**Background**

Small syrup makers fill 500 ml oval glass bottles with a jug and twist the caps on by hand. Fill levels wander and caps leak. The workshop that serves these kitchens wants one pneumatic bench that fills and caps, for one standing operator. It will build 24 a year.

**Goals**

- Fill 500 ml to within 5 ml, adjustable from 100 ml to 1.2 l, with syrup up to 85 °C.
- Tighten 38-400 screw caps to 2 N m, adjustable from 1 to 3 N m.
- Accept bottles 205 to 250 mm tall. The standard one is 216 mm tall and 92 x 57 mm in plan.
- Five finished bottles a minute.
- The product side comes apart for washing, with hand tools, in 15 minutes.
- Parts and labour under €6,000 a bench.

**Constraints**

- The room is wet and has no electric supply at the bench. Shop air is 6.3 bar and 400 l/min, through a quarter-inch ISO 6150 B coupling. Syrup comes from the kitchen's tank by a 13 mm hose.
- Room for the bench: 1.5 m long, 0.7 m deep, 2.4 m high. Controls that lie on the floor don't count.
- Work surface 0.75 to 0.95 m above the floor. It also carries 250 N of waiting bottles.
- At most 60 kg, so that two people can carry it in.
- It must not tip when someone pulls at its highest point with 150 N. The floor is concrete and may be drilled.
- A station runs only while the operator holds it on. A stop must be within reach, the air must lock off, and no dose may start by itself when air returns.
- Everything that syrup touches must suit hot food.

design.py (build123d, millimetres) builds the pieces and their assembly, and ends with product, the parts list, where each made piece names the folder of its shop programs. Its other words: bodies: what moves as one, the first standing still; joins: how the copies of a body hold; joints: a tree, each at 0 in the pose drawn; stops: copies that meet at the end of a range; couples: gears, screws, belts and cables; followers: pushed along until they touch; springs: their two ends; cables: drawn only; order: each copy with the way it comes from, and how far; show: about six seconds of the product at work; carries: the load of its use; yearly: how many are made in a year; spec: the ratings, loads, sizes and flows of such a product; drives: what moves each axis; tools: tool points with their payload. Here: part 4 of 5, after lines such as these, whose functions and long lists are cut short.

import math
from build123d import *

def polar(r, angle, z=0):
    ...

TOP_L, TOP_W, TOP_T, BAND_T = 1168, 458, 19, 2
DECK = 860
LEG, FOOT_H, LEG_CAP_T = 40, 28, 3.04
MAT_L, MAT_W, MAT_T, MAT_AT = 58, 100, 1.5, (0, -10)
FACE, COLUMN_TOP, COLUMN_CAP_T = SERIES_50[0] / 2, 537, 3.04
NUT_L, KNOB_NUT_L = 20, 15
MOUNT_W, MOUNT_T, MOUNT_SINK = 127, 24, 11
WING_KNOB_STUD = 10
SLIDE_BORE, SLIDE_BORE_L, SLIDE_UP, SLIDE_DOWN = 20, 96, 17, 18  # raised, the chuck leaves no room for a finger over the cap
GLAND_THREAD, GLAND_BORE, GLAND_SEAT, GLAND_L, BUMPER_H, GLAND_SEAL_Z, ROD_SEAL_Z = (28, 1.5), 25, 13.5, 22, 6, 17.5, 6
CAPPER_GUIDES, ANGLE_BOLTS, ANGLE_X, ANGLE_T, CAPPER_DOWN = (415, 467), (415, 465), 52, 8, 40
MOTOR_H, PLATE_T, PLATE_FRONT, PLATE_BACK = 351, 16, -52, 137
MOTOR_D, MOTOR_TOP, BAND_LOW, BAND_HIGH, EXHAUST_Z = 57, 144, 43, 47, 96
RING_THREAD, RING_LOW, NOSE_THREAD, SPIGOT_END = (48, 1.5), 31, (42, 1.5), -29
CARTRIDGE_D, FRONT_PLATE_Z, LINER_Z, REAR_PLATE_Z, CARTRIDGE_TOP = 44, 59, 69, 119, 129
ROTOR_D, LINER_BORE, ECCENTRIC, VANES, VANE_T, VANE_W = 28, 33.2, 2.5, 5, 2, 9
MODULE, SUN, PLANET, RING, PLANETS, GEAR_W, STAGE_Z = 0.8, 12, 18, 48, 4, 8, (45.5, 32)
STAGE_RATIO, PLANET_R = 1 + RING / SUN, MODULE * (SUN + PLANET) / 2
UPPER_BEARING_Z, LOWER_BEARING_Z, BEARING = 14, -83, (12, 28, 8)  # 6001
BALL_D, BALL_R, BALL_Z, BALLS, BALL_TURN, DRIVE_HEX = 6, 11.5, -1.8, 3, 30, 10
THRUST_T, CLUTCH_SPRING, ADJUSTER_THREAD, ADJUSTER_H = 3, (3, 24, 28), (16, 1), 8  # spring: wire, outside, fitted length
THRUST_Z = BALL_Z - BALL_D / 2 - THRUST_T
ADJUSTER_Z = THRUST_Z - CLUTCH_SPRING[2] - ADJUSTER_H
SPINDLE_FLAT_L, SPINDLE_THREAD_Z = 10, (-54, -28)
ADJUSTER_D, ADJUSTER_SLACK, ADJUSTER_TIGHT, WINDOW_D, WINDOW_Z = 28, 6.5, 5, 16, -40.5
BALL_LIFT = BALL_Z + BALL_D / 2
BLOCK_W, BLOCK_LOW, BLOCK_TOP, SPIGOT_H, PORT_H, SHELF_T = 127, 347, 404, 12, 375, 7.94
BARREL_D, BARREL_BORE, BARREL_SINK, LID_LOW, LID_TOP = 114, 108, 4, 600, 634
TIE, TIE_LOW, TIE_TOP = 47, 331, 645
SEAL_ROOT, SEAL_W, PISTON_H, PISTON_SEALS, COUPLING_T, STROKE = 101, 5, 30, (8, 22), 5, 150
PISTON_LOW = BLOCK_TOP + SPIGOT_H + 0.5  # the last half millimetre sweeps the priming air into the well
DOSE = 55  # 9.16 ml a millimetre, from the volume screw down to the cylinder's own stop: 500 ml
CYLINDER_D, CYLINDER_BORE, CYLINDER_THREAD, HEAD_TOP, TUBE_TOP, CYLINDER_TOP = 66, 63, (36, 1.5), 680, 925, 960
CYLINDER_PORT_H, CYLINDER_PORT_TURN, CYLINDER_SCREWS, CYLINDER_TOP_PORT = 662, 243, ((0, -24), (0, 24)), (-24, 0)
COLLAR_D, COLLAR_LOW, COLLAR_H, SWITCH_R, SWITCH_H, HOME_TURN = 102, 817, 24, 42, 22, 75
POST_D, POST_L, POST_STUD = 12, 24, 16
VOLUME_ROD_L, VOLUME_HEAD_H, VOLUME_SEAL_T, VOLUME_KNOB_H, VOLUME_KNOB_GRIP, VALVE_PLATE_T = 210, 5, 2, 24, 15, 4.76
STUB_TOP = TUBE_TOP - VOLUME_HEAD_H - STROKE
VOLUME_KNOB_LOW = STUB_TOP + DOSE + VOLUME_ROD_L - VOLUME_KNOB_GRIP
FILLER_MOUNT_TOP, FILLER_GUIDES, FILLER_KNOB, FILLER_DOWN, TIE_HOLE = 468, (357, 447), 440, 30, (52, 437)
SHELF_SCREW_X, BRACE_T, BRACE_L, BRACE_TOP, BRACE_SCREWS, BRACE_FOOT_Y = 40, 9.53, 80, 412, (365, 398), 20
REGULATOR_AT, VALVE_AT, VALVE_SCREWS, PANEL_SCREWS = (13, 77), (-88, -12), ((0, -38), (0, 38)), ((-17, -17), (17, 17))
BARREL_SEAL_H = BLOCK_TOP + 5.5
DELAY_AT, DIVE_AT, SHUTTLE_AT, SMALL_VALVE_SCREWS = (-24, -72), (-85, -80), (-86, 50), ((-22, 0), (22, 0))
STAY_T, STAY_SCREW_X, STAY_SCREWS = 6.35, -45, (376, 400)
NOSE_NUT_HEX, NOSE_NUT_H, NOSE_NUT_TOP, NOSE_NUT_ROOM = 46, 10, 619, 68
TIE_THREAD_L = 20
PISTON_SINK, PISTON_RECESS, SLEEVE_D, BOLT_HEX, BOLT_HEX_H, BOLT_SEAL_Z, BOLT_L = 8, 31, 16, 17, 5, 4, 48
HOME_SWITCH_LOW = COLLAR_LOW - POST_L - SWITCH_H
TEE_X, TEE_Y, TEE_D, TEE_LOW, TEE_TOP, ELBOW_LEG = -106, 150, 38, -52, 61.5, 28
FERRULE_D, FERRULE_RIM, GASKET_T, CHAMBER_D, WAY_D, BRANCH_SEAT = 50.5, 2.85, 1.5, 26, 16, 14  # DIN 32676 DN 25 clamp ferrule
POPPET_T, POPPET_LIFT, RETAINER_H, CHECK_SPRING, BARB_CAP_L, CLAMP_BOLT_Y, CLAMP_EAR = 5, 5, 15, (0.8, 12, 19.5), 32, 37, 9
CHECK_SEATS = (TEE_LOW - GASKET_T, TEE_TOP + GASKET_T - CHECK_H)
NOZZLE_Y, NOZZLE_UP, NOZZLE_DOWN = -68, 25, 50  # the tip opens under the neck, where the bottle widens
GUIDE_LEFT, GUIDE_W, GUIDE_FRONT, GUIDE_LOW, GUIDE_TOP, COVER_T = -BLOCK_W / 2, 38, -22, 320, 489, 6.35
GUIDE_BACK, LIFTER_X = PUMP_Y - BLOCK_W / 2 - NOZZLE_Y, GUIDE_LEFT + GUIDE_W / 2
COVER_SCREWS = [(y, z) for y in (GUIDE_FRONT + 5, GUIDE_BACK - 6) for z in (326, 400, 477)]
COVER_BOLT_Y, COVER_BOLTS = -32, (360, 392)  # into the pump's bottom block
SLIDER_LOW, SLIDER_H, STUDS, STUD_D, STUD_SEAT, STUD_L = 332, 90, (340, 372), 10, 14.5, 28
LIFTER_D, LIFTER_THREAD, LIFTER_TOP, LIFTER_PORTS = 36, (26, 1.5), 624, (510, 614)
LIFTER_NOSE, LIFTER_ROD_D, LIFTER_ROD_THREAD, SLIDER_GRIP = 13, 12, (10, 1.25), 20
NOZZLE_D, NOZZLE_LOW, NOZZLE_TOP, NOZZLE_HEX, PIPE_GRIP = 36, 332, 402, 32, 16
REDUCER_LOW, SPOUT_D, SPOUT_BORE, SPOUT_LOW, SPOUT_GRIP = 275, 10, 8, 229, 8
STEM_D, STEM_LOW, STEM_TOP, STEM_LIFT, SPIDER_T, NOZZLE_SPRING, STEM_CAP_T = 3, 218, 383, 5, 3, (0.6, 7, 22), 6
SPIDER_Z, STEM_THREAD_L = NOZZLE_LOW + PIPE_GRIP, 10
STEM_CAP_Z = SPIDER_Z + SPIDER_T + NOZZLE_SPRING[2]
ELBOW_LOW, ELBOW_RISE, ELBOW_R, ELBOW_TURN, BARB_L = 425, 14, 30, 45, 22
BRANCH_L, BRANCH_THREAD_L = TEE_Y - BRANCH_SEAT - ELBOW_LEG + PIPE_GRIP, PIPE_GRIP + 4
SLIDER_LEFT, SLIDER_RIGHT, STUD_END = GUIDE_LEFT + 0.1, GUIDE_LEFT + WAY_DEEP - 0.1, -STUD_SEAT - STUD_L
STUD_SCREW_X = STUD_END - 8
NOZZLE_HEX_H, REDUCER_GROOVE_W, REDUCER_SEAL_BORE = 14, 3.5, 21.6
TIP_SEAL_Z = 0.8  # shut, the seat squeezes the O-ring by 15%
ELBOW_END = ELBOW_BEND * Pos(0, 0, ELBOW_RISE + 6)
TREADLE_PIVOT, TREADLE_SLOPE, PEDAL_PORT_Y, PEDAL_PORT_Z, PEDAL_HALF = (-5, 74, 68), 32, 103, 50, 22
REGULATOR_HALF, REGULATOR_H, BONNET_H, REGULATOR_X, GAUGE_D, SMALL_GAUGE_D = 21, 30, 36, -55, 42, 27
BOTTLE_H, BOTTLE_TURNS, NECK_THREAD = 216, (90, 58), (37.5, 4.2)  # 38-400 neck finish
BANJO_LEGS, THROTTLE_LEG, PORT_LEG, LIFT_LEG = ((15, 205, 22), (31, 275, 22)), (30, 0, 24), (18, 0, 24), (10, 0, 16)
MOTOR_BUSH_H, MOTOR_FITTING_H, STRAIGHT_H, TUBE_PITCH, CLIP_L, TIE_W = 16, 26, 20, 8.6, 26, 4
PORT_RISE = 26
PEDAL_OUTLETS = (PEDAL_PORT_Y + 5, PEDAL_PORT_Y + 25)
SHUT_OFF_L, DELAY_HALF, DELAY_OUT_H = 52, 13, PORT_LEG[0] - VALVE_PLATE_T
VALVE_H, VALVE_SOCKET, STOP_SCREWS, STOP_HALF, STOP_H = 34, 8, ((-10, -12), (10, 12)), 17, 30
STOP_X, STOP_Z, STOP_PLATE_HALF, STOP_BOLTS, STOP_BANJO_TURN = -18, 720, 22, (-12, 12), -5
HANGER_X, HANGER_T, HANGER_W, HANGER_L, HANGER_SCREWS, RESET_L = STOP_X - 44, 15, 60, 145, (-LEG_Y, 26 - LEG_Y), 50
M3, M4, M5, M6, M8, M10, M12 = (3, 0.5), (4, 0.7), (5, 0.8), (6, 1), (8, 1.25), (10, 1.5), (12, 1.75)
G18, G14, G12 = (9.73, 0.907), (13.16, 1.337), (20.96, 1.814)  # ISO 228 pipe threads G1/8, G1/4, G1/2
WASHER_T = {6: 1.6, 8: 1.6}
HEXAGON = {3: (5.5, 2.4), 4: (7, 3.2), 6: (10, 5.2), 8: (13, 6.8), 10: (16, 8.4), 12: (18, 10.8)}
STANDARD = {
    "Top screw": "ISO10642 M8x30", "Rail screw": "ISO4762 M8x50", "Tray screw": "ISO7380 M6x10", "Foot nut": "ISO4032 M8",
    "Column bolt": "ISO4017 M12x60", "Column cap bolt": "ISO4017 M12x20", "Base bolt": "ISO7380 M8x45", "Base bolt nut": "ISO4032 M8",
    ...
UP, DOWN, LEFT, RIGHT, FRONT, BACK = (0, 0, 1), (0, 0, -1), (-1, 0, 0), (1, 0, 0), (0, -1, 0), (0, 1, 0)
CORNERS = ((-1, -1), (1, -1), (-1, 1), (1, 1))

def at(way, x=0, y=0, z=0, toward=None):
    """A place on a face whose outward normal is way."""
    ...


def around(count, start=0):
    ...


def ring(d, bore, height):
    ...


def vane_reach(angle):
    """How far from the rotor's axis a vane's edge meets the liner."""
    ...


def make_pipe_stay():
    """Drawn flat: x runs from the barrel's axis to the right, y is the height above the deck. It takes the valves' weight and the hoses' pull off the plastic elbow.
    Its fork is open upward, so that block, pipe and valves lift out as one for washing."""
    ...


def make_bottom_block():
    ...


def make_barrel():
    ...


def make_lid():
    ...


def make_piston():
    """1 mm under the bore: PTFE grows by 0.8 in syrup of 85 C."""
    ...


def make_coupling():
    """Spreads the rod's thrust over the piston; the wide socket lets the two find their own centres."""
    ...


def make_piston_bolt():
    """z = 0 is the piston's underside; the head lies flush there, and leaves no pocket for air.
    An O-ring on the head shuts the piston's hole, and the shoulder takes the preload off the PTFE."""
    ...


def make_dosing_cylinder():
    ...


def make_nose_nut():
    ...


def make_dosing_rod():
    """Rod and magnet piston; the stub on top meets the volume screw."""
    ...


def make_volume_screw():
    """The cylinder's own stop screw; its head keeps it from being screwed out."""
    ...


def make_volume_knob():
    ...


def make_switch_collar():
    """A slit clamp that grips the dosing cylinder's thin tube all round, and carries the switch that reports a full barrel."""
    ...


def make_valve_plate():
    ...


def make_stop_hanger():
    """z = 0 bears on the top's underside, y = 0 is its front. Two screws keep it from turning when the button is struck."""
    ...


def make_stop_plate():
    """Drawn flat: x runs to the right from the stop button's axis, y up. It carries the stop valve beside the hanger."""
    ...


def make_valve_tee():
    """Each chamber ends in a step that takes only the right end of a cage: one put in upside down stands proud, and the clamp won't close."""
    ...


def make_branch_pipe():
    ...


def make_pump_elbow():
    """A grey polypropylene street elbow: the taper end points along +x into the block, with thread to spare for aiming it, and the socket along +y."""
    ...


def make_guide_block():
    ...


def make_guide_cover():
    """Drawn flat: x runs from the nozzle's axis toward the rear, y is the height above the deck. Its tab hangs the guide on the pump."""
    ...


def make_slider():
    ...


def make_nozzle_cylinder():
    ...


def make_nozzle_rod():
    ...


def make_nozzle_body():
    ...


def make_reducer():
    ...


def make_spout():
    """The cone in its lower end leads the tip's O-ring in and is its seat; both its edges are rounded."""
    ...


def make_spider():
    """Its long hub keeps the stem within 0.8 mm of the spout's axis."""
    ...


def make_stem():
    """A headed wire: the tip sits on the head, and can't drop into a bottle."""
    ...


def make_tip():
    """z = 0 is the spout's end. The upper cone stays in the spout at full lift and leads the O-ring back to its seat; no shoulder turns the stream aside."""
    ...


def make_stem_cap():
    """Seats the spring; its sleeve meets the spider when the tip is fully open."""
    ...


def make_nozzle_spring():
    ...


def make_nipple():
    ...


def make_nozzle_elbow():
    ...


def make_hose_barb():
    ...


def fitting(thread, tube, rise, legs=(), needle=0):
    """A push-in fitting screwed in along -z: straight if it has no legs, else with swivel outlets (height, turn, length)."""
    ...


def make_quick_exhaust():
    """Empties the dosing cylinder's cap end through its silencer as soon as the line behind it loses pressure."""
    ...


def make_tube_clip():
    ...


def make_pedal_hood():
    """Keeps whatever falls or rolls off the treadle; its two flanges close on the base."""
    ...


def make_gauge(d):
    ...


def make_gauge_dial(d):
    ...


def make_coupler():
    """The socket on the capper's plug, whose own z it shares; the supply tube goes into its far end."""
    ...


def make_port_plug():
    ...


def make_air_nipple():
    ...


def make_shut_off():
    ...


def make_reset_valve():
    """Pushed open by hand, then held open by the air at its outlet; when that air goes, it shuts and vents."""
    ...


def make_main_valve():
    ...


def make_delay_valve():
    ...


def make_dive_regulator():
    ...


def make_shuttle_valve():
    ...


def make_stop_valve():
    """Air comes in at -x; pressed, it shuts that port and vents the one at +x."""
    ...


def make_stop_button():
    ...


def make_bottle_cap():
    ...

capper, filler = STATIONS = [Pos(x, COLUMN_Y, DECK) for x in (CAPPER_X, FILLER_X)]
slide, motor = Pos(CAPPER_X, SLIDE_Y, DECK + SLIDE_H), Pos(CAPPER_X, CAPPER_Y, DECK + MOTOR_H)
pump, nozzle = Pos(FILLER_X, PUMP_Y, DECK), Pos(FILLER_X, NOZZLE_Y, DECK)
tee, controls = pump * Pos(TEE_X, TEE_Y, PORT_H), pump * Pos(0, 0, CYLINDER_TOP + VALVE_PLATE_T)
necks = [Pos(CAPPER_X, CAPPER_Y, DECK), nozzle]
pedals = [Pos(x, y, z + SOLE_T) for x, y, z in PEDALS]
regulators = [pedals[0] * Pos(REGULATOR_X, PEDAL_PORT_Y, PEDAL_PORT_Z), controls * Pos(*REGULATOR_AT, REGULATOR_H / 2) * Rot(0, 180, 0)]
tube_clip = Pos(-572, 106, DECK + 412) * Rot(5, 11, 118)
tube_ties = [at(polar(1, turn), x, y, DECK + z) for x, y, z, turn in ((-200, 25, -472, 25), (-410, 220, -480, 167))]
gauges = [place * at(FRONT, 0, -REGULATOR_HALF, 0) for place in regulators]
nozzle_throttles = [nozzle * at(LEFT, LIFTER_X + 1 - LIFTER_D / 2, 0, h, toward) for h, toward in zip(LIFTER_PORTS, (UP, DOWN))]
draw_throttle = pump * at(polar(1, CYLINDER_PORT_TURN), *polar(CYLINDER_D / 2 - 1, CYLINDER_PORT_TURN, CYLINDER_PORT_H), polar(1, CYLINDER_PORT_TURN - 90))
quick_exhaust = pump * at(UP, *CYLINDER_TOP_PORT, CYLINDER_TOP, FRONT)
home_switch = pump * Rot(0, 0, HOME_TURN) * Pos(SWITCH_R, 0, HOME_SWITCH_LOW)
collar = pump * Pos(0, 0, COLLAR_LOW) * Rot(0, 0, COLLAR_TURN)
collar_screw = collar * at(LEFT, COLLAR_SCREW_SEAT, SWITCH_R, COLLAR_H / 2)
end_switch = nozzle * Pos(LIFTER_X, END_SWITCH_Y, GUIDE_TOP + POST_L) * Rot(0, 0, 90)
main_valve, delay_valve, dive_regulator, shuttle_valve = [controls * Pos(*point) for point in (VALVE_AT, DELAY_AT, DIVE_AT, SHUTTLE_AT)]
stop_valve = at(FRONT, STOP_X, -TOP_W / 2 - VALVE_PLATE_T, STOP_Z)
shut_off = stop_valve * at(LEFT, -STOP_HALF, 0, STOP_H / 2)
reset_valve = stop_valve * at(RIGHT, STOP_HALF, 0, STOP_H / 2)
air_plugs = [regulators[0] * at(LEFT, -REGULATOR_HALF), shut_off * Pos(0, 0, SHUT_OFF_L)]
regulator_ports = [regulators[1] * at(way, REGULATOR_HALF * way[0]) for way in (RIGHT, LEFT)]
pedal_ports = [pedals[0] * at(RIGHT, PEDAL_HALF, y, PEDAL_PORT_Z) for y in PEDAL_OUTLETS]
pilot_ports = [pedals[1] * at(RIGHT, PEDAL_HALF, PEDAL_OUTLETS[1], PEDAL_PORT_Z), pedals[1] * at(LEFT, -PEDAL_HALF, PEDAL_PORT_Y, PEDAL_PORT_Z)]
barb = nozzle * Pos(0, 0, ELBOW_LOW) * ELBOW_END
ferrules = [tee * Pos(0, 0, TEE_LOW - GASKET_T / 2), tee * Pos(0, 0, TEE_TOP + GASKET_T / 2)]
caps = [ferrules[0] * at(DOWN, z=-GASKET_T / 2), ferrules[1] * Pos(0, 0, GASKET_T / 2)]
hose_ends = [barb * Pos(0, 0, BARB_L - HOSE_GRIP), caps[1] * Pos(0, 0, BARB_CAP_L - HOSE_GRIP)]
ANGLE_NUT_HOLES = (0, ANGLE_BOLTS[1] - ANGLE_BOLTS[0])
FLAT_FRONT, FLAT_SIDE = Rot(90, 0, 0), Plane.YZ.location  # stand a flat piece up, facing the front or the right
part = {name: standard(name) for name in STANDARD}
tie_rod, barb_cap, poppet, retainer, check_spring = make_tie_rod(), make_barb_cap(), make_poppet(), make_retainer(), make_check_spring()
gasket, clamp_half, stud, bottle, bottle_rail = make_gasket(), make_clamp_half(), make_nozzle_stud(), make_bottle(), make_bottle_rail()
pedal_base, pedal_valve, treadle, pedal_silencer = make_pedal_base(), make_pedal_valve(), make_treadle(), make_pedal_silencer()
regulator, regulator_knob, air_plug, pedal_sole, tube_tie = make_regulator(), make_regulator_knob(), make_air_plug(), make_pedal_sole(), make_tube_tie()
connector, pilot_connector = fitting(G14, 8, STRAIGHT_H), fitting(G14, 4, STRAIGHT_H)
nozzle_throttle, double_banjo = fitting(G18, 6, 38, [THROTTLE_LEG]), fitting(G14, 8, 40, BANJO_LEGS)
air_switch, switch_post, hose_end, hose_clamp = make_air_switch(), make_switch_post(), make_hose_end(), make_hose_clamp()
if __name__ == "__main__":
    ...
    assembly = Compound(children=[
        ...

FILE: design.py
        *[filler * at(RIGHT, BLOCK_W / 2 + BRACE_T, -FACE - MOUNT_T / 2, h) * part["Brace screw"] for h in BRACE_SCREWS],  # Brace screw
        pump * at(RIGHT, BLOCK_W / 2 + BRACE_T, BRACE_FOOT_Y, BLOCK_LOW - SHELF_T / 2) * part["Brace foot screw"],  # Brace foot screw-1
        pump * make_bottom_block(),  # Bottom block-1
        pump * Pos(0, 0, BARREL_SEAL_H) * part["Barrel seal"],  # Barrel seal-1
        pump * Pos(0, 0, BLOCK_TOP) * make_barrel(),  # Barrel-1
        pump * make_lid(),  # Lid-1
        *[pump * Pos(i * TIE, j * TIE, TIE_LOW) * tie_rod for i, j in CORNERS],  # Tie rod
        *[pump * at(DOWN, i * TIE, j * TIE, BLOCK_LOW - SHELF_T) * part["Tie nut"] for i, j in CORNERS],  # Tie nut
        *[pump * Pos(i * TIE, j * TIE, LID_TOP) * part["Tie washer"] for i, j in CORNERS],  # Tie washer
        *[pump * Pos(i * TIE, j * TIE, LID_TOP + WASHER_T[6]) * Rot(0, 0, -45 * i * j) * part["Wing nut"] for i, j in CORNERS],  # Wing nut
        pump * Pos(0, 0, PISTON_LOW) * make_piston(),  # Piston-1
        *[pump * Pos(0, 0, PISTON_LOW + z) * part["Piston seal"] for z in PISTON_SEALS],  # Piston seal
        pump * Pos(0, 0, PISTON_LOW + PISTON_H) * make_coupling(),  # Coupling-1
        pump * Pos(0, 0, PISTON_LOW) * make_piston_bolt(),  # Piston bolt-1
        pump * Pos(0, 0, PISTON_LOW + BOLT_SEAL_Z) * part["Bolt seal"],  # Bolt seal-1
        pump * at(DOWN, z=NOSE_NUT_TOP) * make_nose_nut(),  # Nose nut-1
        pump * make_dosing_cylinder(),  # Dosing cylinder-1
        pump * make_dosing_rod(),  # Dosing rod-1
        draw_throttle * fitting(G14, 6, PORT_RISE, [PORT_LEG], 8),  # Dosing throttle-1
        quick_exhaust * make_quick_exhaust(),  # Quick exhaust-1
        pump * Pos(0, 0, STUB_TOP + DOSE) * make_volume_screw(),  # Volume screw-1
        pump * Pos(0, 0, VOLUME_KNOB_LOW) * make_volume_knob(),  # Volume knob-1
        pump * Pos(0, 0, CYLINDER_TOP) * ring(22, M12[0] + 0.1, VOLUME_SEAL_T),  # Volume seal-1
        pump * Pos(0, 0, CYLINDER_TOP + VOLUME_SEAL_T) * Rot(0, 0, 30) * part["Jam nut"],  # Jam nut-1
        collar * make_switch_collar(),  # Switch collar-1
        collar_screw * part["Collar screw"],  # Collar screw-1
        *[place * switch_post for place in (home_switch * at(DOWN, z=SWITCH_H + POST_L), end_switch * Pos(0, 0, -POST_L))],  # Switch post
        home_switch * air_switch,  # Home switch-1
        end_switch * air_switch,  # End switch-1
        *[place * part["Switch screw"] for place in (home_switch * at(DOWN), end_switch * Pos(0, 0, SWITCH_H))],  # Switch screw
        pump * Pos(0, 0, CYLINDER_TOP) * make_valve_plate(),  # Valve plate-1
        *[controls * Pos(*point) * part["Valve plate screw"] for point in CYLINDER_SCREWS],  # Valve plate screw
        main_valve * make_main_valve(),  # Main valve-1
        delay_valve * make_delay_valve(),  # Delay valve-1
        dive_regulator * make_dive_regulator(),  # Dive regulator-1
        shuttle_valve * make_shuttle_valve(),  # Shuttle valve-1
        *[place * at(DOWN, *point, -VALVE_PLATE_T) * part["Panel screw"]
          for place, points in ((controls * Pos(*REGULATOR_AT), PANEL_SCREWS), (main_valve, VALVE_SCREWS), (shuttle_valve, SMALL_VALVE_SCREWS),
                                (delay_valve, SMALL_VALVE_SCREWS), (dive_regulator, SMALL_VALVE_SCREWS), (stop_valve, STOP_SCREWS))
          for point in points],  # Panel screw

        pump * Pos(TEE_X, 0, PORT_H) * make_pump_elbow(),  # Pump elbow-1
        tee * at(BACK, 0, -BRANCH_SEAT - BRANCH_L, 0) * make_branch_pipe(),  # Branch pipe-1
        filler * Pos(0, STAY_T - FACE, 0) * FLAT_FRONT * make_pipe_stay(),  # Pipe stay-1
        *[filler * at(BACK, STAY_SCREW_X, STAY_T - FACE, h) * part["Stay screw"] for h in STAY_SCREWS],  # Stay screw
        tee * make_valve_tee(),  # Valve tee-1
        *[tee * Pos(0, 0, z) * poppet for z in CHECK_SEATS],  # Poppet
        *[tee * Pos(0, 0, z + POPPET_T) * check_spring for z in CHECK_SEATS],  # Check spring
        *[tee * Pos(0, 0, z) * retainer for z in CHECK_SEATS],  # Retainer
        *[place * gasket for place in ferrules],  # Gasket
        *[place * barb_cap for place in caps],  # Barb cap
        *[place * Rot(0, 0, a) * clamp_half for place in ferrules for a in around(2)],  # Clamp half
        *[place * at(LEFT, -CLAMP_EAR, side * CLAMP_BOLT_Y, 0) * part["Clamp bolt"] for place in ferrules for side in (-1, 1)],  # Clamp bolt
        *[place * at(RIGHT, CLAMP_EAR, side * CLAMP_BOLT_Y, 0) * part["Clamp bolt nut"] for place in ferrules for side in (-1, 1)],  # Clamp bolt nut

        nozzle * make_guide_block(),  # Guide block-1
        nozzle * Pos(GUIDE_LEFT - COVER_T, 0, 0) * FLAT_SIDE * make_guide_cover(),  # Guide cover-1
        *[nozzle * at(LEFT, GUIDE_LEFT - COVER_T, y, z) * part["Cover screw"] for y, z in COVER_SCREWS],  # Cover screw
        *[pump * at(LEFT, GUIDE_LEFT - COVER_T, COVER_BOLT_Y, h) * part["Cover bolt"] for h in COVER_BOLTS],  # Cover bolt
        nozzle * Pos(LIFTER_X, 0, 0) * make_nozzle_cylinder(),  # Nozzle cylinder-1
        nozzle * Pos(LIFTER_X, 0, 0) * make_nozzle_rod(),  # Nozzle rod-1
        *[place * nozzle_throttle for place in nozzle_throttles],  # Nozzle throttle
        nozzle * make_slider(),  # Slider-1
        nozzle * Pos(LIFTER_X, 0, SLIDER_LOW + SLIDER_H) * part["Slider nut"],  # Slider nut-1
        *[nozzle * at(RIGHT, STUD_END, 0, h) * stud for h in STUDS],  # Nozzle stud
        *[nozzle * at(LEFT, STUD_SCREW_X, 0, h) * part["Stud screw"] for h in STUDS],  # Stud screw
        nozzle * make_nozzle_body(),  # Nozzle body-1
        nozzle * make_reducer(),  # Reducer-1
        nozzle * Pos(0, 0, NOZZLE_LOW + REDUCER_GROOVE_W / 2) * part["Reducer seal"],  # Reducer seal-1
        nozzle * Pos(0, 0, SPOUT_LOW) * make_spout(),  # Spout-1
        nozzle * Pos(0, 0, SPIDER_Z) * make_spider(),  # Spider-1
        nozzle * Pos(0, 0, SPIDER_Z + SPIDER_T) * make_nozzle_spring(),  # Nozzle spring-1
        nozzle * Pos(0, 0, STEM_LOW) * make_stem(),  # Stem-1
        nozzle * Pos(0, 0, STEM_CAP_Z) * make_stem_cap(),  # Stem cap-1
        nozzle * Pos(0, 0, STEM_CAP_Z + STEM_CAP_T) * part["Stem nut"],  # Stem nut-1
        nozzle * Pos(0, 0, SPOUT_LOW) * make_tip(),  # Tip-1
        nozzle * Pos(0, 0, SPOUT_LOW + TIP_SEAL_Z) * part["Tip seal"],  # Tip seal-1
        nozzle * make_nipple(),  # Nipple-1
        nozzle * Pos(0, 0, ELBOW_LOW) * make_nozzle_elbow(),  # Nozzle elbow-1
        barb * make_hose_barb(),  # Hose barb-1
        *[place * hose_end for place in hose_ends],  # Hose end
        *[place * Pos(0, 0, 2) * hose_clamp for place in hose_ends],  # Hose clamp

        *[pedal * pedal_base for pedal in pedals],  # Pedal base
        *[pedal * pedal_sole for pedal in pedals],  # Pedal sole
        pedals[1] * make_pedal_hood(),  # Pedal hood-1
        *[pedal * pedal_valve for pedal in pedals],  # Pedal valve
        *[pedal * Pos(*TREADLE_PIVOT) * Rot(TREADLE_SLOPE, 0, 0) * treadle for pedal in pedals],  # Treadle
        *[pedal * at(RIGHT, 30, 34, 17) * pedal_silencer for pedal in pedals],  # Pedal silencer
        *[place * connector for place in (*pedal_ports, *regulator_ports)],  # Connector
        *[place * pilot_connector for place in pilot_ports],  # Pilot connector
        pedals[1] * at(RIGHT, PEDAL_HALF, PEDAL_OUTLETS[0], PEDAL_PORT_Z) * make_port_plug(),  # Port plug-1
        tube_clip * make_tube_clip(),  # Tube clip-1
        *[place * tube_tie for place in tube_ties],  # Tube tie
        regulators[0] * at(RIGHT, REGULATOR_HALF) * make_air_nipple(),  # Air nipple-1
        *[place * regulator for place in regulators],  # Regulator
        *[place * Pos(0, 0, REGULATOR_H / 2 + BONNET_H) * regulator_knob for place in regulators],  # Regulator knob
        gauges[0] * make_gauge(GAUGE_D),  # Gauge-1
        gauges[0] * make_gauge_dial(GAUGE_D),  # Gauge dial-1
        gauges[1] * make_gauge(SMALL_GAUGE_D),  # Small gauge-1
        gauges[1] * make_gauge_dial(SMALL_GAUGE_D),  # Small gauge dial-1
        Pos(STOP_X, -TOP_W / 2, STOP_Z) * FLAT_FRONT * make_stop_plate(),  # Stop plate-1
        Pos(HANGER_X, -TOP_W / 2, DECK - TOP_T) * make_stop_hanger(),  # Stop hanger-1
        *[at(FRONT, HANGER_X, -TOP_W / 2 - VALVE_PLATE_T, STOP_Z + z) * part["Stop plate screw"] for z in STOP_BOLTS],  # Stop plate screw
        stop_valve * make_stop_valve(),  # Stop valve-1
        stop_valve * Pos(0, 0, STOP_H + 14) * make_stop_button(),  # Stop button-1

        shut_off * make_shut_off(),  # Shut off valve-1
        reset_valve * make_reset_valve(),  # Reset valve-1
        *[place * air_plug for place in air_plugs],  # Air plug
        air_plugs[0] * make_coupler(),  # Coupler-1

        necks[0] * Pos(0, 0, MAT_T) * Rot(0, 0, BOTTLE_TURNS[0]) * bottle,  # Capped bottle-1
        necks[1] * Rot(0, 0, BOTTLE_TURNS[1]) * bottle,  # Open bottle-1
        necks[0] * Pos(0, 0, MAT_T + BOTTLE_H) * make_bottle_cap(),  # Bottle cap-1
    ])


# ======================================================================== The product
def spot(place, x=0, y=0, z=0):
    return [round(v, 2) for v in (place * Pos(x, y, z)).position]


def heading(place, sign=1):
    return [round(sign * v, 3) for v in Plane(place).z_dir]


def n(name, first=1, last=None):
    """The copies of a piece: n("Pin", 1, 3) is Pin-1 to Pin-3."""
    return [f"{name}-{k}" for k in range(first, (last or first) + 1)]


def one(*names):
    return [f"{name}-1" for name in names]


def male(thread, start, end):
    return screwed(True, thread, start, end)


def female(thread, start, end):
    return screwed(False, thread, start, end)


def screwed(outside, thread, start, end):
    """A thread between two points, or between two heights on the piece's z axis."""
    start, end = [[round(v, 2) for v in point] if isinstance(point, tuple) else [0, 0, point] for point in (start, end)]
    return {"male": outside, "d": thread[0], "pitch": thread[1], "from": start, "to": end}


def port(thread, point, way, depth):
    return female(thread, tuple(point), tuple(p - depth * w for p, w in zip(point, way)))


def made(material, finish, *names, **more):
    return {name: {"folder": name.lower().replace(" ", "_"), "material": material, "finish": finish, **more} for name in names}


def bought(name, what, finish, grams, *threads, **more):
    return {name: {"bought": what, "finish": finish, "grams": grams, **({"threads": list(threads)} if threads else {}), **more}}


ALU, PROFILE, STAINLESS, WETTED, POM = "aluminium 6061-T6", "aluminium 6063-T6", "stainless steel 304", "stainless steel 316", "acetal (POM)"
BRIGHT, STEEL, WHITE, BLACK, BLUE_PAINT = "aluminium", "stainless steel", "white plastic", "black plastic", "#2f55d4 paint"
AIR_MOTOR = "vane air motor cartridge with two-stage planetary gearbox 25:1, oil-free, 6.3 bar, 500 rpm, 10 N m at stall"
DOSING_CYLINDER = "air cylinder 63 x 150, stainless, magnet piston, with its screw for adjustable retract"
NOZZLE_CYLINDER = "air cylinder 32 x 75, stainless, magnet piston, nose mount M26 x 1.5, extended rod thread"
FOOT_VALVE, REGULATOR, GAUGE = "foot valve 5/2 G1/4, spring return", "air regulator G1/4 with backflow check, 0 to 8 bar", "pressure gauge 40 mm, G1/8"
STOP_VALVE, SMALL_GAUGE, BOTTLE = "latching mushroom stop valve 3/2 G1/4, 600 l/min", "pressure gauge 27 mm, G1/8", "oval glass syrup bottle 500 ml"
FINISHES = {"Top screw": "blackened steel", "Hub screw": "blackened steel"}
RUBBERS = {**dict.fromkeys(("Slide seal", "Gland seal", "Rod seal"), "rubber NBR"),
           **dict.fromkeys(("Barrel seal", "Piston seal", "Bolt seal", "Reducer seal", "Tip seal"), "rubber FKM")}
MOTOR_PARTS = {"Motor liner": 240, "Front end plate": 100, "Rear end plate": 105, "Rotor": 220, "Vane": 1.2, "Planet": 9, "First carrier": 39, "Output carrier": 57,
               "Front rotor bearing inner": 1.5, "Front rotor bearing outer": 3, "Rear rotor bearing inner": 1.3, "Rear rotor bearing outer": 3}

PIECES = {
    **{name: {"bought": size, "finish": FINISHES.get(name, STEEL)} for name, size in STANDARD.items()},
    **{name: {"bought": STANDARD[name], "finish": "black rubber", "material": rubber} for name, rubber in RUBBERS.items()},
    **made(PROFILE, BRIGHT, "Front leg", "Rear leg", "Long rail", "Short rail", "Column"),
    **made("plywood", "#b9bdd0 paint", "Top"),
    **made("ABS", "#33363f plastic", "Long edge band", "Short edge band"),
    **made("aluminium 5052-H32", BRIGHT, "Tray"),
    **made(STAINLESS, STEEL, "Short arm", "Long arm", "Vee rod"),
    **made("PET", "clear", "Mat"),
    **made(ALU, BRIGHT, "Base plate", "Upright", "Gusset", "Backing plate", "Column cap", "Locator plate", "Clamp cheek", "Capper mount", "Clamp angle", "Motor plate",
           "Leg cap", "Slide piston", "Filler mount", "Brace", "Valve plate", "Guide block", "Guide cover", "Volume knob", "Pipe stay", "Stop plate", "Stop hanger"),
    **made(ALU, BRIGHT, "Switch post", threads=[male(M8, -POST_STUD, -2.5)]),
    **made(ALU, "black paint", "Cross block", "Bearing cap"),
    **made(ALU, BRIGHT, "Slide body", threads=[female(GLAND_THREAD, 0, 10)]),
    **made(ALU, BRIGHT, "Pump shelf", threads=[female(M6, (i * TIE, j * TIE, 0), (i * TIE, j * TIE, SHELF_T)) for i, j in CORNERS]),
    **made(ALU, BLUE_PAINT, "Motor housing"),
    **made(ALU, BLUE_PAINT, "Gear housing", threads=[male(NOSE_THREAD, SPIGOT_END, -PLATE_T + 2)]),
    **made(ALU, "black paint", "Nose", threads=[female(NOSE_THREAD, SPIGOT_END - 1, -PLATE_T)]),
    **made("HDPE", WHITE, "Vee"),
    **made(POM, WHITE, "Chuck", "Bottom block", "Lid", "Switch collar", "Slider", "Bottle rail"),
    **made(POM, BLACK, "Tip"),
    **made("PTFE", WHITE, "Piston", "Poppet"),
    **made("rubber NBR", "black rubber", "Chuck insert"),
    **made("hardened shaft steel", "chrome", "Guide rod", "Slide rod"),
    **made("brass C360", "brass", "Gland", threads=[male(GLAND_THREAD, 0, 9)]),
    **made("alloy steel 42CrMo4", "blackened steel", "Drive hub"),
    **made("alloy steel 42CrMo4", "blackened steel", "Spindle", threads=[male(ADJUSTER_THREAD, *SPINDLE_THREAD_Z)]),
    **made("tool steel O1", "steel", "Clutch driver", "Thrust ring"),
    **made("free-cutting steel 11SMnPb30", "blackened steel", "Adjuster", threads=[female(ADJUSTER_THREAD, 0, ADJUSTER_H)]),
    **made("spring steel", "steel", "Clutch spring"),
    **made(STAINLESS, STEEL, "Check spring", "Nozzle spring"),
    **made(STAINLESS, STEEL, "Tie rod", threads=[male(M6, 0, TIE_THREAD_L), male(M6, TIE_TOP - TIE_LOW - TIE_THREAD_L, TIE_TOP - TIE_LOW)]),
    **made(WETTED, STEEL, "Barrel", "Coupling", "Valve tee", "Barb cap", "Retainer", "Nozzle stud", "Spout", "Spider", "Stem cap"),
    **made(WETTED, STEEL, "Branch pipe", threads=[male(G12, 0, BRANCH_THREAD_L)]),
    **made(WETTED, STEEL, "Piston bolt", threads=[male(M10, PISTON_H + 2.5, BOLT_L)]),
    **made(WETTED, STEEL, "Nozzle body", threads=[female(G12, NOZZLE_LOW + REDUCER_GROOVE_W, SPIDER_Z + 2)]),
    **made(WETTED, STEEL, "Reducer", threads=[male(G12, NOZZLE_LOW + REDUCER_GROOVE_W, SPIDER_Z)]),
    **made(WETTED, STEEL, "Stem", threads=[male(M3, STEM_TOP - STEM_LOW - STEM_THREAD_L, STEM_TOP - STEM_LOW)]),

    **{k: v for name in ("Chuck washer", "Tie washer", "Bottle rail washer") for k, v in bought(name, "large washer ISO 7093 M6", STEEL, 2.8, material=STAINLESS).items()},
    **bought("Foot", "bolt-down levelling foot 40 mm, M8", BLACK, 55, male(M8, 15, FOOT_H + 20)),
    **bought("Tray nut", "T-slot nut M6, slot 8", STEEL, 12, female(M6, -8, -1)),
    **bought("Rail nut", "T-slot nut M8, slot 8", STEEL, 11, female(M8, -8, -3)),
    **{k: v for name in ("Guide nut", "Locator nut") for k, v in bought(name, "sliding T-slot block M6, slot 10, neck 4.3 high", STEEL, 22, female(M6, -10, 0)).items()},
    **{k: v for name in ("Upright nut", "Stop nut") for k, v in bought(name, "T-slot nut M8, slot 10", STEEL, 20, female(M8, -10, -1)).items()},
    **bought("Knob nut", "T-slot nut DIN 508 M8, slot 10", STEEL, 13, female(M8, -10, 2)),
    **bought("Angle nut", "double T-slot nut 2 x M8 at 50, slot 10", STEEL, 75, *[female(M8, (x, 0, -10), (x, 0, -1)) for x in ANGLE_NUT_HOLES]),
    **bought("Star knob", "star knob 40 mm with M8x24 stud", BLACK, 32, male(M8, 0, -24)),
    **bought("Wing knob", "wing knob 48 mm with M6x10 stud", BLACK, 14, male(M6, 0, -WING_KNOB_STUD)),
    **bought("Guide bush", "sintered bronze bush 10 x 14 x 16", "bronze", 8, material="sintered bronze"),
    **bought("Rod bumper", "bumper sleeve 10 x 16 x 17, 90 Shore A", "black rubber", 2.6, material="rubber NBR"),
    **bought("Piston bumper", "bumper ring 10 x 15 x 6", "black rubber", 1, material="rubber NBR"),
    **bought("Wear band", "split guide ring 20 x 17 x 4, filled PTFE", "brown plastic", 1, material="PTFE", flexible=True),
    **bought("Window plug", "rubber blanking plug 16 mm", "black rubber", 1.5, material="rubber NBR"),
    **bought("Double banjo", "double banjo fitting G1/4, 8 mm push-in", BLACK, 30, male(G14, 0, -8)),
    **bought("Lift elbow", "elbow fitting M5, 6 mm push-in", BLACK, 6, male(M5, 0, -3.25)),
    **bought("Throttle block", "dual one-way throttle valve, push-in", "#a9adc6 paint", 45),
    **bought("Motor bush", "reducing bush G1/4 to G1/8", "chrome", 55, male(G14, 0, -8), female(G18, MOTOR_BUSH_H - 7, MOTOR_BUSH_H)),
    **bought("Motor connector", "straight fitting G1/8, 8 mm push-in", "chrome", 18, male(G18, 0, -6.3)),
    **bought("Motor silencer", "flush sintered silencer G1/8", "blackened steel", 2, male(G18, -0.5, -4)),
    **{name: {"bought": AIR_MOTOR, "finish": "brown plastic" if name == "Vane" else "steel", "grams": grams} for name, grams in MOTOR_PARTS.items()},
    **bought("Ring gear", AIR_MOTOR, "blackened steel", 165, male(RING_THREAD, RING_LOW, BAND_LOW), male(RING_THREAD, BAND_HIGH, FRONT_PLATE_Z)),
    "Spindle bearing inner": {"bought": "BEARING 6001"},
    "Spindle bearing outer": {"bought": "BEARING 6001"},
    **bought("Dosing cylinder", DOSING_CYLINDER, STEEL, 1300, male(CYLINDER_THREAD, LID_LOW + 8, LID_TOP), female(M12, TUBE_TOP, CYLINDER_TOP),
             port(G14, polar(CYLINDER_D / 2 - 1, CYLINDER_PORT_TURN, CYLINDER_PORT_H), polar(1, CYLINDER_PORT_TURN), 10), port(G14, (*CYLINDER_TOP_PORT, CYLINDER_TOP), UP, 10),
             *[port(M6, (*point, CYLINDER_TOP), UP, 14) for point in CYLINDER_SCREWS]),
    **bought("Dosing rod", DOSING_CYLINDER, "chrome", 900, port(M10, (0, 0, PISTON_LOW + PISTON_H + COUPLING_T - 2), DOWN, 20)),
    **bought("Volume screw", DOSING_CYLINDER, STEEL, 165, male(M12, VOLUME_HEAD_H, VOLUME_ROD_L)),
    **bought("Nose nut", "cylinder nose nut M36 x 1.5", STEEL, 60, female(CYLINDER_THREAD, 0, NOSE_NUT_H), material=STAINLESS),
    **bought("Volume seal", "thread sealing washer M12, steel with an NBR lip", STEEL, 4),
    **bought("Dosing throttle", "dual speed controller G1/4, meter-in and meter-out, 6 mm push-in", "chrome", 30, male(G14, 0, -8)),
    **bought("Quick exhaust", "quick exhaust valve G1/4 with silencer, 1100 l/min, 6 mm push-in", "chrome", 45, male(G14, 0, -8)),
    **{k: v for name in ("Home switch", "End switch") for k, v in bought(name, "magnetic air switch 3/2, 4 mm push-in", BLACK, 15).items()},
    **bought("Delay valve", "air-piloted time-delay valve 3/2, 0.25 to 5 s, 90 l/min, 6 mm push-in", BRIGHT, 120, *[port(M4, (*point, 0), DOWN, 9) for point in SMALL_VALVE_SCREWS]),
    **bought("Dive regulator", "air regulator with return check, 1 to 8 bar, 6 mm push-in", BLACK, 45, *[port(M4, (*point, 0), DOWN, 9) for point in SMALL_VALVE_SCREWS]),
    **bought("Shuttle valve", "shuttle valve (OR), 4 mm push-in", BLACK, 25, *[port(M4, (*point, 0), DOWN, 9) for point in SMALL_VALVE_SCREWS]),
    **bought("Main valve", "air-piloted valve 5/2, spring return, on a sub-base with twin outlets and pilot taps", BRIGHT, 220, *[port(M4, (*point, 0), DOWN, 9) for point in VALVE_SCREWS]),
    **bought("Stop valve", STOP_VALVE, BLACK, 80, *[port(M4, (*point, 0), DOWN, 9) for point in STOP_SCREWS],
             *[port(G14, (STOP_HALF * way[0], 0, STOP_H / 2), way, 10) for way in (LEFT, RIGHT)]),
    **bought("Stop button", STOP_VALVE, "red plastic", 15),
    **bought("Pump elbow", "street elbow R1/2 x Rp1/2, PP", "#6d7391 plastic", 30, port(G12, (0, ELBOW_LEG, 0), BACK, PIPE_GRIP + 2),
             male(G12, (-TEE_X - BLOCK_W / 2, 0, 0), (-TEE_X - BLOCK_W / 2 + 14, 0, 0)), material="PP"),
    **bought("Gasket", "ferrule gasket DIN 32676 DN 25", "white rubber", 3, material="silicone"),
    **bought("Clamp half", "half of a two-bolt ferrule clamp 50.5 mm", STEEL, 85, material=STAINLESS),
    **bought("Nozzle cylinder", NOZZLE_CYLINDER, STEEL, 260, male(LIFTER_THREAD, GUIDE_TOP - LIFTER_NOSE, GUIDE_TOP), *[port(G18, (1 - LIFTER_D / 2, 0, h), LEFT, 7) for h in LIFTER_PORTS]),
    **bought("Nozzle rod", NOZZLE_CYLINDER, "chrome", 150, male(LIFTER_ROD_THREAD, SLIDER_LOW + SLIDER_H - SLIDER_GRIP, SLIDER_LOW + SLIDER_H + 8)),
    **bought("Nozzle throttle", "exhaust throttle elbow G1/8, 6 mm push-in", BLACK, 18, male(G18, 0, -6.3)),
    **bought("Nipple", "hexagon nipple R1/2, 316", STEEL, 110, male(G12, NOZZLE_TOP - 14, NOZZLE_TOP), male(G12, ELBOW_LOW, ELBOW_LOW + 13), material=WETTED),
    **bought("Nozzle elbow", "45 degree elbow Rp1/2, 316", STEEL, 210, female(G12, 0, 13.5), female(G12, tuple(spot(ELBOW_END)), tuple(spot(ELBOW_END, z=-13.5))), material=WETTED),
    **bought("Hose barb", "hose barb R1/2 x 13, clear PP", "clear", 6, male(G12, 0, -12), material="PP"),
    **bought("Hose end", "braided silicone hose 13 x 19", "clear", 3, material="silicone"),  # the run between its two ends is among the cables
    **bought("Hose clamp", "worm-drive hose clamp 12 to 22 mm", STEEL, 9, material=STAINLESS),
    **bought("Port plug", "blanking plug G1/4 with sealing ring", "chrome", 10, male(G14, 0, -8)),
    **bought("Pedal base", FOOT_VALVE, "#9ea3bd paint", 380),
    **bought("Pedal sole", FOOT_VALVE, "black rubber", 20, material="rubber NBR"),
    **bought("Pedal hood", FOOT_VALVE, "#e3dc4a paint", 200),
    **bought("Pedal valve", FOOT_VALVE, "black paint", 260, port(G14, (-PEDAL_HALF, PEDAL_PORT_Y, PEDAL_PORT_Z), LEFT, 10),
             *[port(G14, (PEDAL_HALF, y, PEDAL_PORT_Z), RIGHT, 10) for y in PEDAL_OUTLETS]),
    **bought("Treadle", FOOT_VALVE, BRIGHT, 70),
    **bought("Pedal silencer", FOOT_VALVE, WHITE, 6),
    **bought("Connector", "straight fitting G1/4, 8 mm push-in", "chrome", 18, male(G14, 0, -8)),
    **bought("Pilot connector", "straight fitting G1/4, 4 mm push-in", "chrome", 16, male(G14, 0, -8)),
    **bought("Tube clip", "twin tube clip 8 mm", BLACK, 4, material="PA6"),
    **bought("Tube tie", "twin tube tie 8 mm", WHITE, 0.3, material="PA6"),
    **bought("Air nipple", "hexagon nipple G1/4", "brass", 20, male(G14, 0, -8), male(G14, -REGULATOR_X - REGULATOR_HALF - PEDAL_HALF, 8 - REGULATOR_X - REGULATOR_HALF - PEDAL_HALF)),
    **bought("Regulator", REGULATOR, "black paint", 130, *[port(G14, (REGULATOR_HALF * way[0], 0, 0), way, 10) for way in (LEFT, RIGHT)],
             port(G18, (0, -REGULATOR_HALF, 0), FRONT, 8), *[port(M4, (-x, y, REGULATOR_H / 2), UP, 9) for x, y in PANEL_SCREWS]),
    **bought("Regulator knob", REGULATOR, "#e3dc4a plastic", 12),
    **bought("Gauge", GAUGE, BLACK, 45, male(G18, 0, -7)),
    **bought("Gauge dial", GAUGE, WHITE, 4),
    **bought("Small gauge", SMALL_GAUGE, BLACK, 22, male(G18, 0, -7)),
    **bought("Small gauge dial", SMALL_GAUGE, WHITE, 2),
    **bought("Shut off valve", "sliding shut-off valve 3/2 G1/4, lockable", BLUE_PAINT, 90, male(G14, 0, -8), female(G14, SHUT_OFF_L - 10, SHUT_OFF_L)),
    **bought("Reset valve", "hand-reset valve 3/2 G1/4, held open by its outlet air, spring return, 1200 l/min", BLUE_PAINT, 110, male(G14, 0, -8), female(G14, RESET_L - 10, RESET_L)),
    **bought("Air plug", "coupling plug 1/4 inch, G1/4", STEEL, 22, male(G14, 0, -8)),
    **bought("Coupler", "coupling socket 1/4 inch, 8 mm push-in", "chrome", 60),
    **bought("Capped bottle", BOTTLE + ", capped", "clear", 330, male(NECK_THREAD, 195, BOTTLE_H - 3), material="glass", prop=True),
    **bought("Open bottle", BOTTLE, "clear", 330, material="glass", prop=True),
    **bought("Bottle cap", "screw cap 38-400", WHITE, 4, female(NECK_THREAD, -21, 0), material="PP", prop=True),
}


def locator_bodies(k, arm):
    return {
        f"{STATION_NAMES[k - 1]} locator": [*[f"{name}-{k}" for name in ("Locator plate", "Clamp cheek", "Knob nut", "Star knob", "Locator nut", "Locator screw", "Arm screw",
                                                                         "Arm washer", "Arm end screw")], *n("Cheek screw", 2 * k - 1, 2 * k), arm],
        f"{STATION_NAMES[k - 1]} vee": [f"{name}-{k}" for name in ("Cross block", "Wing knob", "Cross screw", "Vee rod", "Vee", "Vee screw")],
    }


STATION_NAMES, ARMS = ("capper", "filler"), one("Short arm", "Long arm")
STATOR = one("Motor liner", "Front end plate", "Rear end plate", "Ring gear", "Front rotor bearing outer", "Rear rotor bearing outer")
ROTOR = one("Rotor", "Front rotor bearing inner", "Rear rotor bearing inner")
BODIES = {
    "bench": one("Top"),
    "capper head": [*one("Capper mount", "Clamp angle", "Angle nut", "Slide body", "Slide dowel", "Gland", "Gland seal", "Rod seal", "Piston bumper", "Double banjo",
                         "Lift elbow", "Throttle block"),
                    *[copy for name in ("Angle screw", "Lock screw", "Angle bolt", "Guide nut", "Guide screw", "Throttle screw") for copy in n(name, 1, 2)],
                    *n("Slide screw", 1, 4), *n("Guide bush", 1, 4)],
    "capper carriage": [*one("Motor plate", "Slide rod", "Slide piston", "Slide seal", "Wear band", "Slide piston screw", "Motor pin", "Motor housing", "Gear housing", "Nose",
                             "Motor bush", "Motor connector", "Motor silencer", "Liner screw", "Bearing cap", "Window plug"), *STATOR, *n("Guide rod", 1, 2),
                        *n("Rod bumper", 1, 2), *n("Rod screw", 1, 3), *n("Spindle bearing outer", 1, 2), *n("Bearing cap screw", 1, 3)],
    "spindle": one("Output carrier", "Clutch driver", "Spindle bearing inner"),
    "chuck": [*one("Spindle", "Clutch spring", "Drive hub", "Chuck", "Chuck washer", "Chuck screw", "Chuck insert"), "Spindle bearing inner-2", *n("Hub screw", 1, 2), *n("Chuck pin", 1, 2)],
    "clutch balls": ["Thrust ring-1", *n("Clutch ball", 1, BALLS)],
    "adjuster": one("Adjuster", "Adjuster screw"),
    "first carrier": one("First carrier"),
    "rotor": ROTOR,
    **{f"planet {k}": n("Planet", k) for k in range(1, 2 * PLANETS + 1)},
    **{f"vane {k}": n("Vane", k) for k in range(1, VANES + 1)},
    "filler head": [*one("Filler mount", "Pump shelf", "Brace", "Brace foot screw", "Bottom block", "Barrel seal", "Barrel", "Lid", "Dosing cylinder", "Jam nut", "End switch",
                         "Nose nut", "Volume seal", "Pipe stay", "Delay valve", "Dive regulator", "Valve plate", "Main valve", "Shuttle valve", "Dosing throttle", "Quick exhaust",
                         "Pump elbow", "Branch pipe", "Valve tee", "Guide block", "Guide cover", "Nozzle cylinder", "Small gauge", "Small gauge dial"),
                    *[f"{name}-2" for name in ("Regulator", "Regulator knob", "Switch post", "Switch screw", "Hose end", "Hose clamp")],
                    *[f"{name}-3" for name in ("Clamp cheek", "Knob nut", "Star knob")], *n("Connector", 3, 4), *n("Guide nut", 3, 4), *n("Guide screw", 3, 4),
                    *[copy for name in ("Mount cheek screw", "Shelf screw", "Brace screw", "Valve plate screw", "Check spring", "Retainer", "Gasket", "Barb cap",
                                        "Cover bolt", "Nozzle throttle", "Stay screw") for copy in n(name, 1, 2)],
                    *[copy for name in ("Tie rod", "Tie nut", "Tie washer", "Wing nut", "Clamp half", "Clamp bolt", "Clamp bolt nut") for copy in n(name, 1, 4)],
                    *n("Panel screw", 1, 10), *n("Cover screw", 1, 6)],
    "piston": [*one("Dosing rod", "Coupling", "Piston", "Piston bolt", "Bolt seal"), *n("Piston seal", 1, 2)],
    "volume screw": one("Volume screw", "Volume knob"),
    "switch collar": one("Switch collar", "Collar screw", "Switch post", "Home switch", "Switch screw"),
    "inlet poppet": n("Poppet", 1),
    "outlet poppet": n("Poppet", 2),
    "nozzle": [*one("Nozzle body", "Nozzle rod", "Slider", "Slider nut", "Reducer", "Spout", "Spider", "Nozzle spring", "Nipple", "Nozzle elbow", "Hose barb",
                    "Reducer seal", "Hose end", "Hose clamp"),
               *n("Nozzle stud", 1, 2), *n("Stud screw", 1, 2)],
    "stem": one("Stem", "Stem cap", "Stem nut", "Tip", "Tip seal"),
    **locator_bodies(1, ARMS[0]),
    **locator_bodies(2, ARMS[1]),
    "capper treadle": n("Treadle", 1),
    "filler treadle": n("Treadle", 2),
    "full bottle": one("Capped bottle", "Bottle cap"),
    "empty bottle": one("Open bottle"),
}

# Every screw of the capper's carriage and spindle has threadlocker, and the pipe threads have food-grade PTFE tape.
JOINS = [
    *[[band, "Top-1", "glue"] for band in (*n("Long edge band", 1, 2), *n("Short edge band", 1, 2), "Mat-1")],
    *[[f"{a}-{k}", f"{b}-{k}", "weld"] for k in (1, 2) for a, b in (("Upright", "Base plate"), ("Gusset", "Base plate"), ("Gusset", "Upright"))],  # TIG
    *[[bush, "Slide body-1", "press"] for bush in n("Guide bush", 1, 4)],
    ["Slide dowel-1", "Capper mount-1", "press"],
    ["Motor pin-1", "Motor plate-1", "press"],
    ["Tip-1", "Stem-1", "press"],
    ["Coupler-1", "Air plug-1", "snap"],
    *[[pin, "Drive hub-1", "press"] for pin in n("Chuck pin", 1, 2)],
    ["Chuck insert-1", "Chuck-1", "press"],
    ["Spindle bearing outer-1", "Gear housing-1", "press"],
    *[[f"{end} rotor bearing {race}-1", seat, "press"] for end in ("Front", "Rear") for race, seat in (("inner", "Rotor-1"), ("outer", f"{end} end plate-1"))],
    ["Motor liner-1", "Rear end plate-1", "press"],  # its locating pin
    *[[f"Regulator knob-{k}", f"Regulator-{k}", "press"] for k in (1, 2)],  # sold together; pushed home, the knob locks its setting
    ["Window plug-1", "Nose-1", "press"],
    *[[f"Clamp half-{2 * k}", f"Barb cap-{k}", "clamp"] for k in (1, 2)],
    *[[f"Rod bumper-{k}", f"Guide rod-{k}", "press"] for k in (1, 2)],
    *[[f"Hose clamp-{k}", f"Hose end-{k}", "clamp"] for k in (1, 2)],
    *[[end, spigot, "press"] for end, spigot in zip(n("Hose end", 1, 2), ("Hose barb-1", "Barb cap-2"))],
    ["Barrel seal-1", "Bottom block-1", "press"],  # O-rings are stretched into their grooves
    ["Reducer seal-1", "Reducer-1", "press"],
    *[[seal, "Piston-1", "press"] for seal in n("Piston seal", 1, 2)],
    ["Motor silencer-1", "Motor housing-1", "glue"],  # threadlocker: it has no shoulder to tighten on
    ["Slide piston screw-1", "Slide piston-1", "glue"],  # threadlocker under the head seals the piston's hole
    *[[a, b, "glue"] for a, b in (one("Volume knob", "Volume screw"), one("Stem nut", "Stem"))],  # threadlocker
    ["Ring gear-1", "Gear housing-1", "glue"],  # threadlocker: the cap's reaction turns this thread the loosening way, and goes on to the plate by the pin
    *[[f"Pedal sole-{k}", f"Pedal base-{k}", "glue"] for k in (1, 2)],
    ["Branch pipe-1", "Valve tee-1", "weld"],  # TIG, purged
    ["Spout-1", "Reducer-1", "weld"],
    *[[stud, "Nozzle body-1", "weld"] for stud in n("Nozzle stud", 1, 2)],
    ["Pedal sole-1", "Tray-1", "rests"],  # stowed there; in use it stands on the floor
]


def joint(name, kind, parent, child, point, axis=UP, span=None, **more):
    return {"name": name, "type": kind, "on": parent, "moves": child, "at": point, "axis": list(axis), **({"range": [round(v, 2) for v in span]} if span else {}), **more}


NUT_HIGHEST = COLUMN_TOP - NUT_L / 2
VANE_TRAVEL = (vane_reach(90), vane_reach(270))
VOLUME_TURNS = [360 * travel / M12[1] for travel in (CYLINDER_TOP + VOLUME_SEAL_T + HEXAGON[12][1] - VOLUME_KNOB_LOW, STROKE - DOSE)]  # 70 ml to 1.37 l
TREADLE_PRESS = 10
RAISED = {"capper lift": SLIDE_UP}
JOINTS = [
    joint("capper height", "slide", "bench", "capper head", spot(capper, 0, -FACE, CAPPER_GUIDES[0]), UP, (-CAPPER_DOWN, NUT_HIGHEST - CAPPER_GUIDES[1]), after=RAISED,
          holds_by=["Angle nut-1", "Column-1"]),
    joint("capper lift", "slide", "capper head", "capper carriage", spot(slide), UP, (-SLIDE_DOWN, SLIDE_UP)),
    joint("spindle", "hinge", "capper carriage", "spindle", spot(motor, z=LOWER_BEARING_Z + 4)),
    joint("clutch", "hinge", "spindle", "chuck", spot(motor, z=4), holds_by=["Clutch ball-1", "Clutch driver-1"]),
    joint("clutch balls", "slide", "chuck", "clutch balls", spot(motor, z=THRUST_Z), DOWN, (-0.1, BALL_LIFT + 0.1)),
    # The adjuster goes as far as a tommy bar can follow it in the nose's window
    joint("torque", "screw", "chuck", "adjuster", spot(motor, z=ADJUSTER_Z), UP, [360 * travel / ADJUSTER_THREAD[1] for travel in (-ADJUSTER_SLACK, ADJUSTER_TIGHT)],
          pitch=ADJUSTER_THREAD[1], holds_by=["Adjuster screw-1", "Spindle-1"]),
    joint("first carrier", "hinge", "capper carriage", "first carrier", spot(motor, z=STAGE_Z[1])),
    joint("rotor", "hinge", "capper carriage", "rotor", spot(motor, z=LINER_Z)),
    *[joint(f"planet {PLANETS * stage + k + 1}", "hinge", carrier, f"planet {PLANETS * stage + k + 1}", spot(motor, *polar(PLANET_R, a, STAGE_Z[stage] + GEAR_W / 2)))
      for stage, carrier in enumerate(("first carrier", "spindle")) for k, a in enumerate(around(PLANETS))],
    *[joint(f"vane {k + 1}", "slide", "rotor", f"vane {k + 1}", spot(motor, *polar(vane_reach(a) - VANE_W / 2, a, EXHAUST_Z)), polar(1, a),
            [reach - vane_reach(a) + spare for reach, spare in zip(VANE_TRAVEL, (-0.1, 0.1))], holds_by="load") for k, a in enumerate(around(VANES))],
    joint("filler height", "slide", "bench", "filler head", spot(filler, 0, -FACE, FILLER_GUIDES[0]), UP, (-FILLER_DOWN, NUT_HIGHEST - FILLER_GUIDES[1]),
          holds_by=["Knob nut-3", "Column-2"]),
    # As set, the volume screw stops the piston at 500 ml; its whole stroke needs the screw backed out
    joint("dose", "slide", "filler head", "piston", spot(pump, z=PISTON_LOW), UP, (0, STROKE), after={"volume": round(VOLUME_TURNS[1], 2)}),
    joint("volume", "screw", "filler head", "volume screw", spot(pump, z=CYLINDER_TOP), UP, VOLUME_TURNS, pitch=M12[1],
          holds_by=["Jam nut-1", "Volume screw-1"]),
    joint("switch height", "slide", "filler head", "switch collar", spot(pump, z=COLLAR_LOW), UP, (HEAD_TOP - HOME_SWITCH_LOW, CYLINDER_TOP - COLLAR_LOW - COLLAR_H),
          holds_by=["Switch collar-1", "Dosing cylinder-1"]),
    *[joint(f"{side} valve", "slide", "filler head", f"{side} poppet", spot(tee, z=z), UP, (0, POPPET_LIFT), holds_by="load") for side, z in zip(("inlet", "outlet"), CHECK_SEATS)],
    joint("nozzle lift", "slide", "filler head", "nozzle", spot(nozzle, LIFTER_X, 0, SLIDER_LOW), UP, (-NOZZLE_DOWN, NOZZLE_UP)),
    joint("shut-off", "slide", "nozzle", "stem", spot(nozzle, z=SPIDER_Z), DOWN, (0, STEM_LIFT), holds_by="load"),
]
STOPS = [
    ("capper height", 0, "Angle nut-1", "Stop nut-1"), ("capper height", 1, "Guide nut-2", "Column cap-1"),
    ("capper lift", 0, "Slide piston-1", "Piston bumper-1"), ("capper lift", 1, "Rod bumper-1", "Guide bush-1"),
    ("filler height", 0, "Knob nut-3", "Stop nut-2"), ("filler height", 1, "Guide nut-4", "Column cap-2"),
    ("dose", 0, "Dosing rod-1", "Dosing cylinder-1"), ("dose", 1, "Dosing rod-1", "Volume screw-1"),
    *[("nozzle lift", end, "Nozzle rod-1", "Nozzle cylinder-1") for end in (0, 1)],
    ("volume", 0, "Volume knob-1", "Jam nut-1"), ("volume", 1, "Volume screw-1", "Dosing cylinder-1"),
    ("switch height", 0, "Home switch-1", "Dosing cylinder-1"), ("switch height", 1, "Switch collar-1", "Valve plate-1"),
    ("inlet valve", 0, "Poppet-1", "Barb cap-1"), ("inlet valve", 1, "Poppet-1", "Retainer-1"),
    ("outlet valve", 0, "Poppet-2", "Valve tee-1"), ("outlet valve", 1, "Poppet-2", "Retainer-2"),
    ("shut-off", 0, "Tip seal-1", "Spout-1"), ("shut-off", 1, "Stem cap-1", "Spider-1"),
]
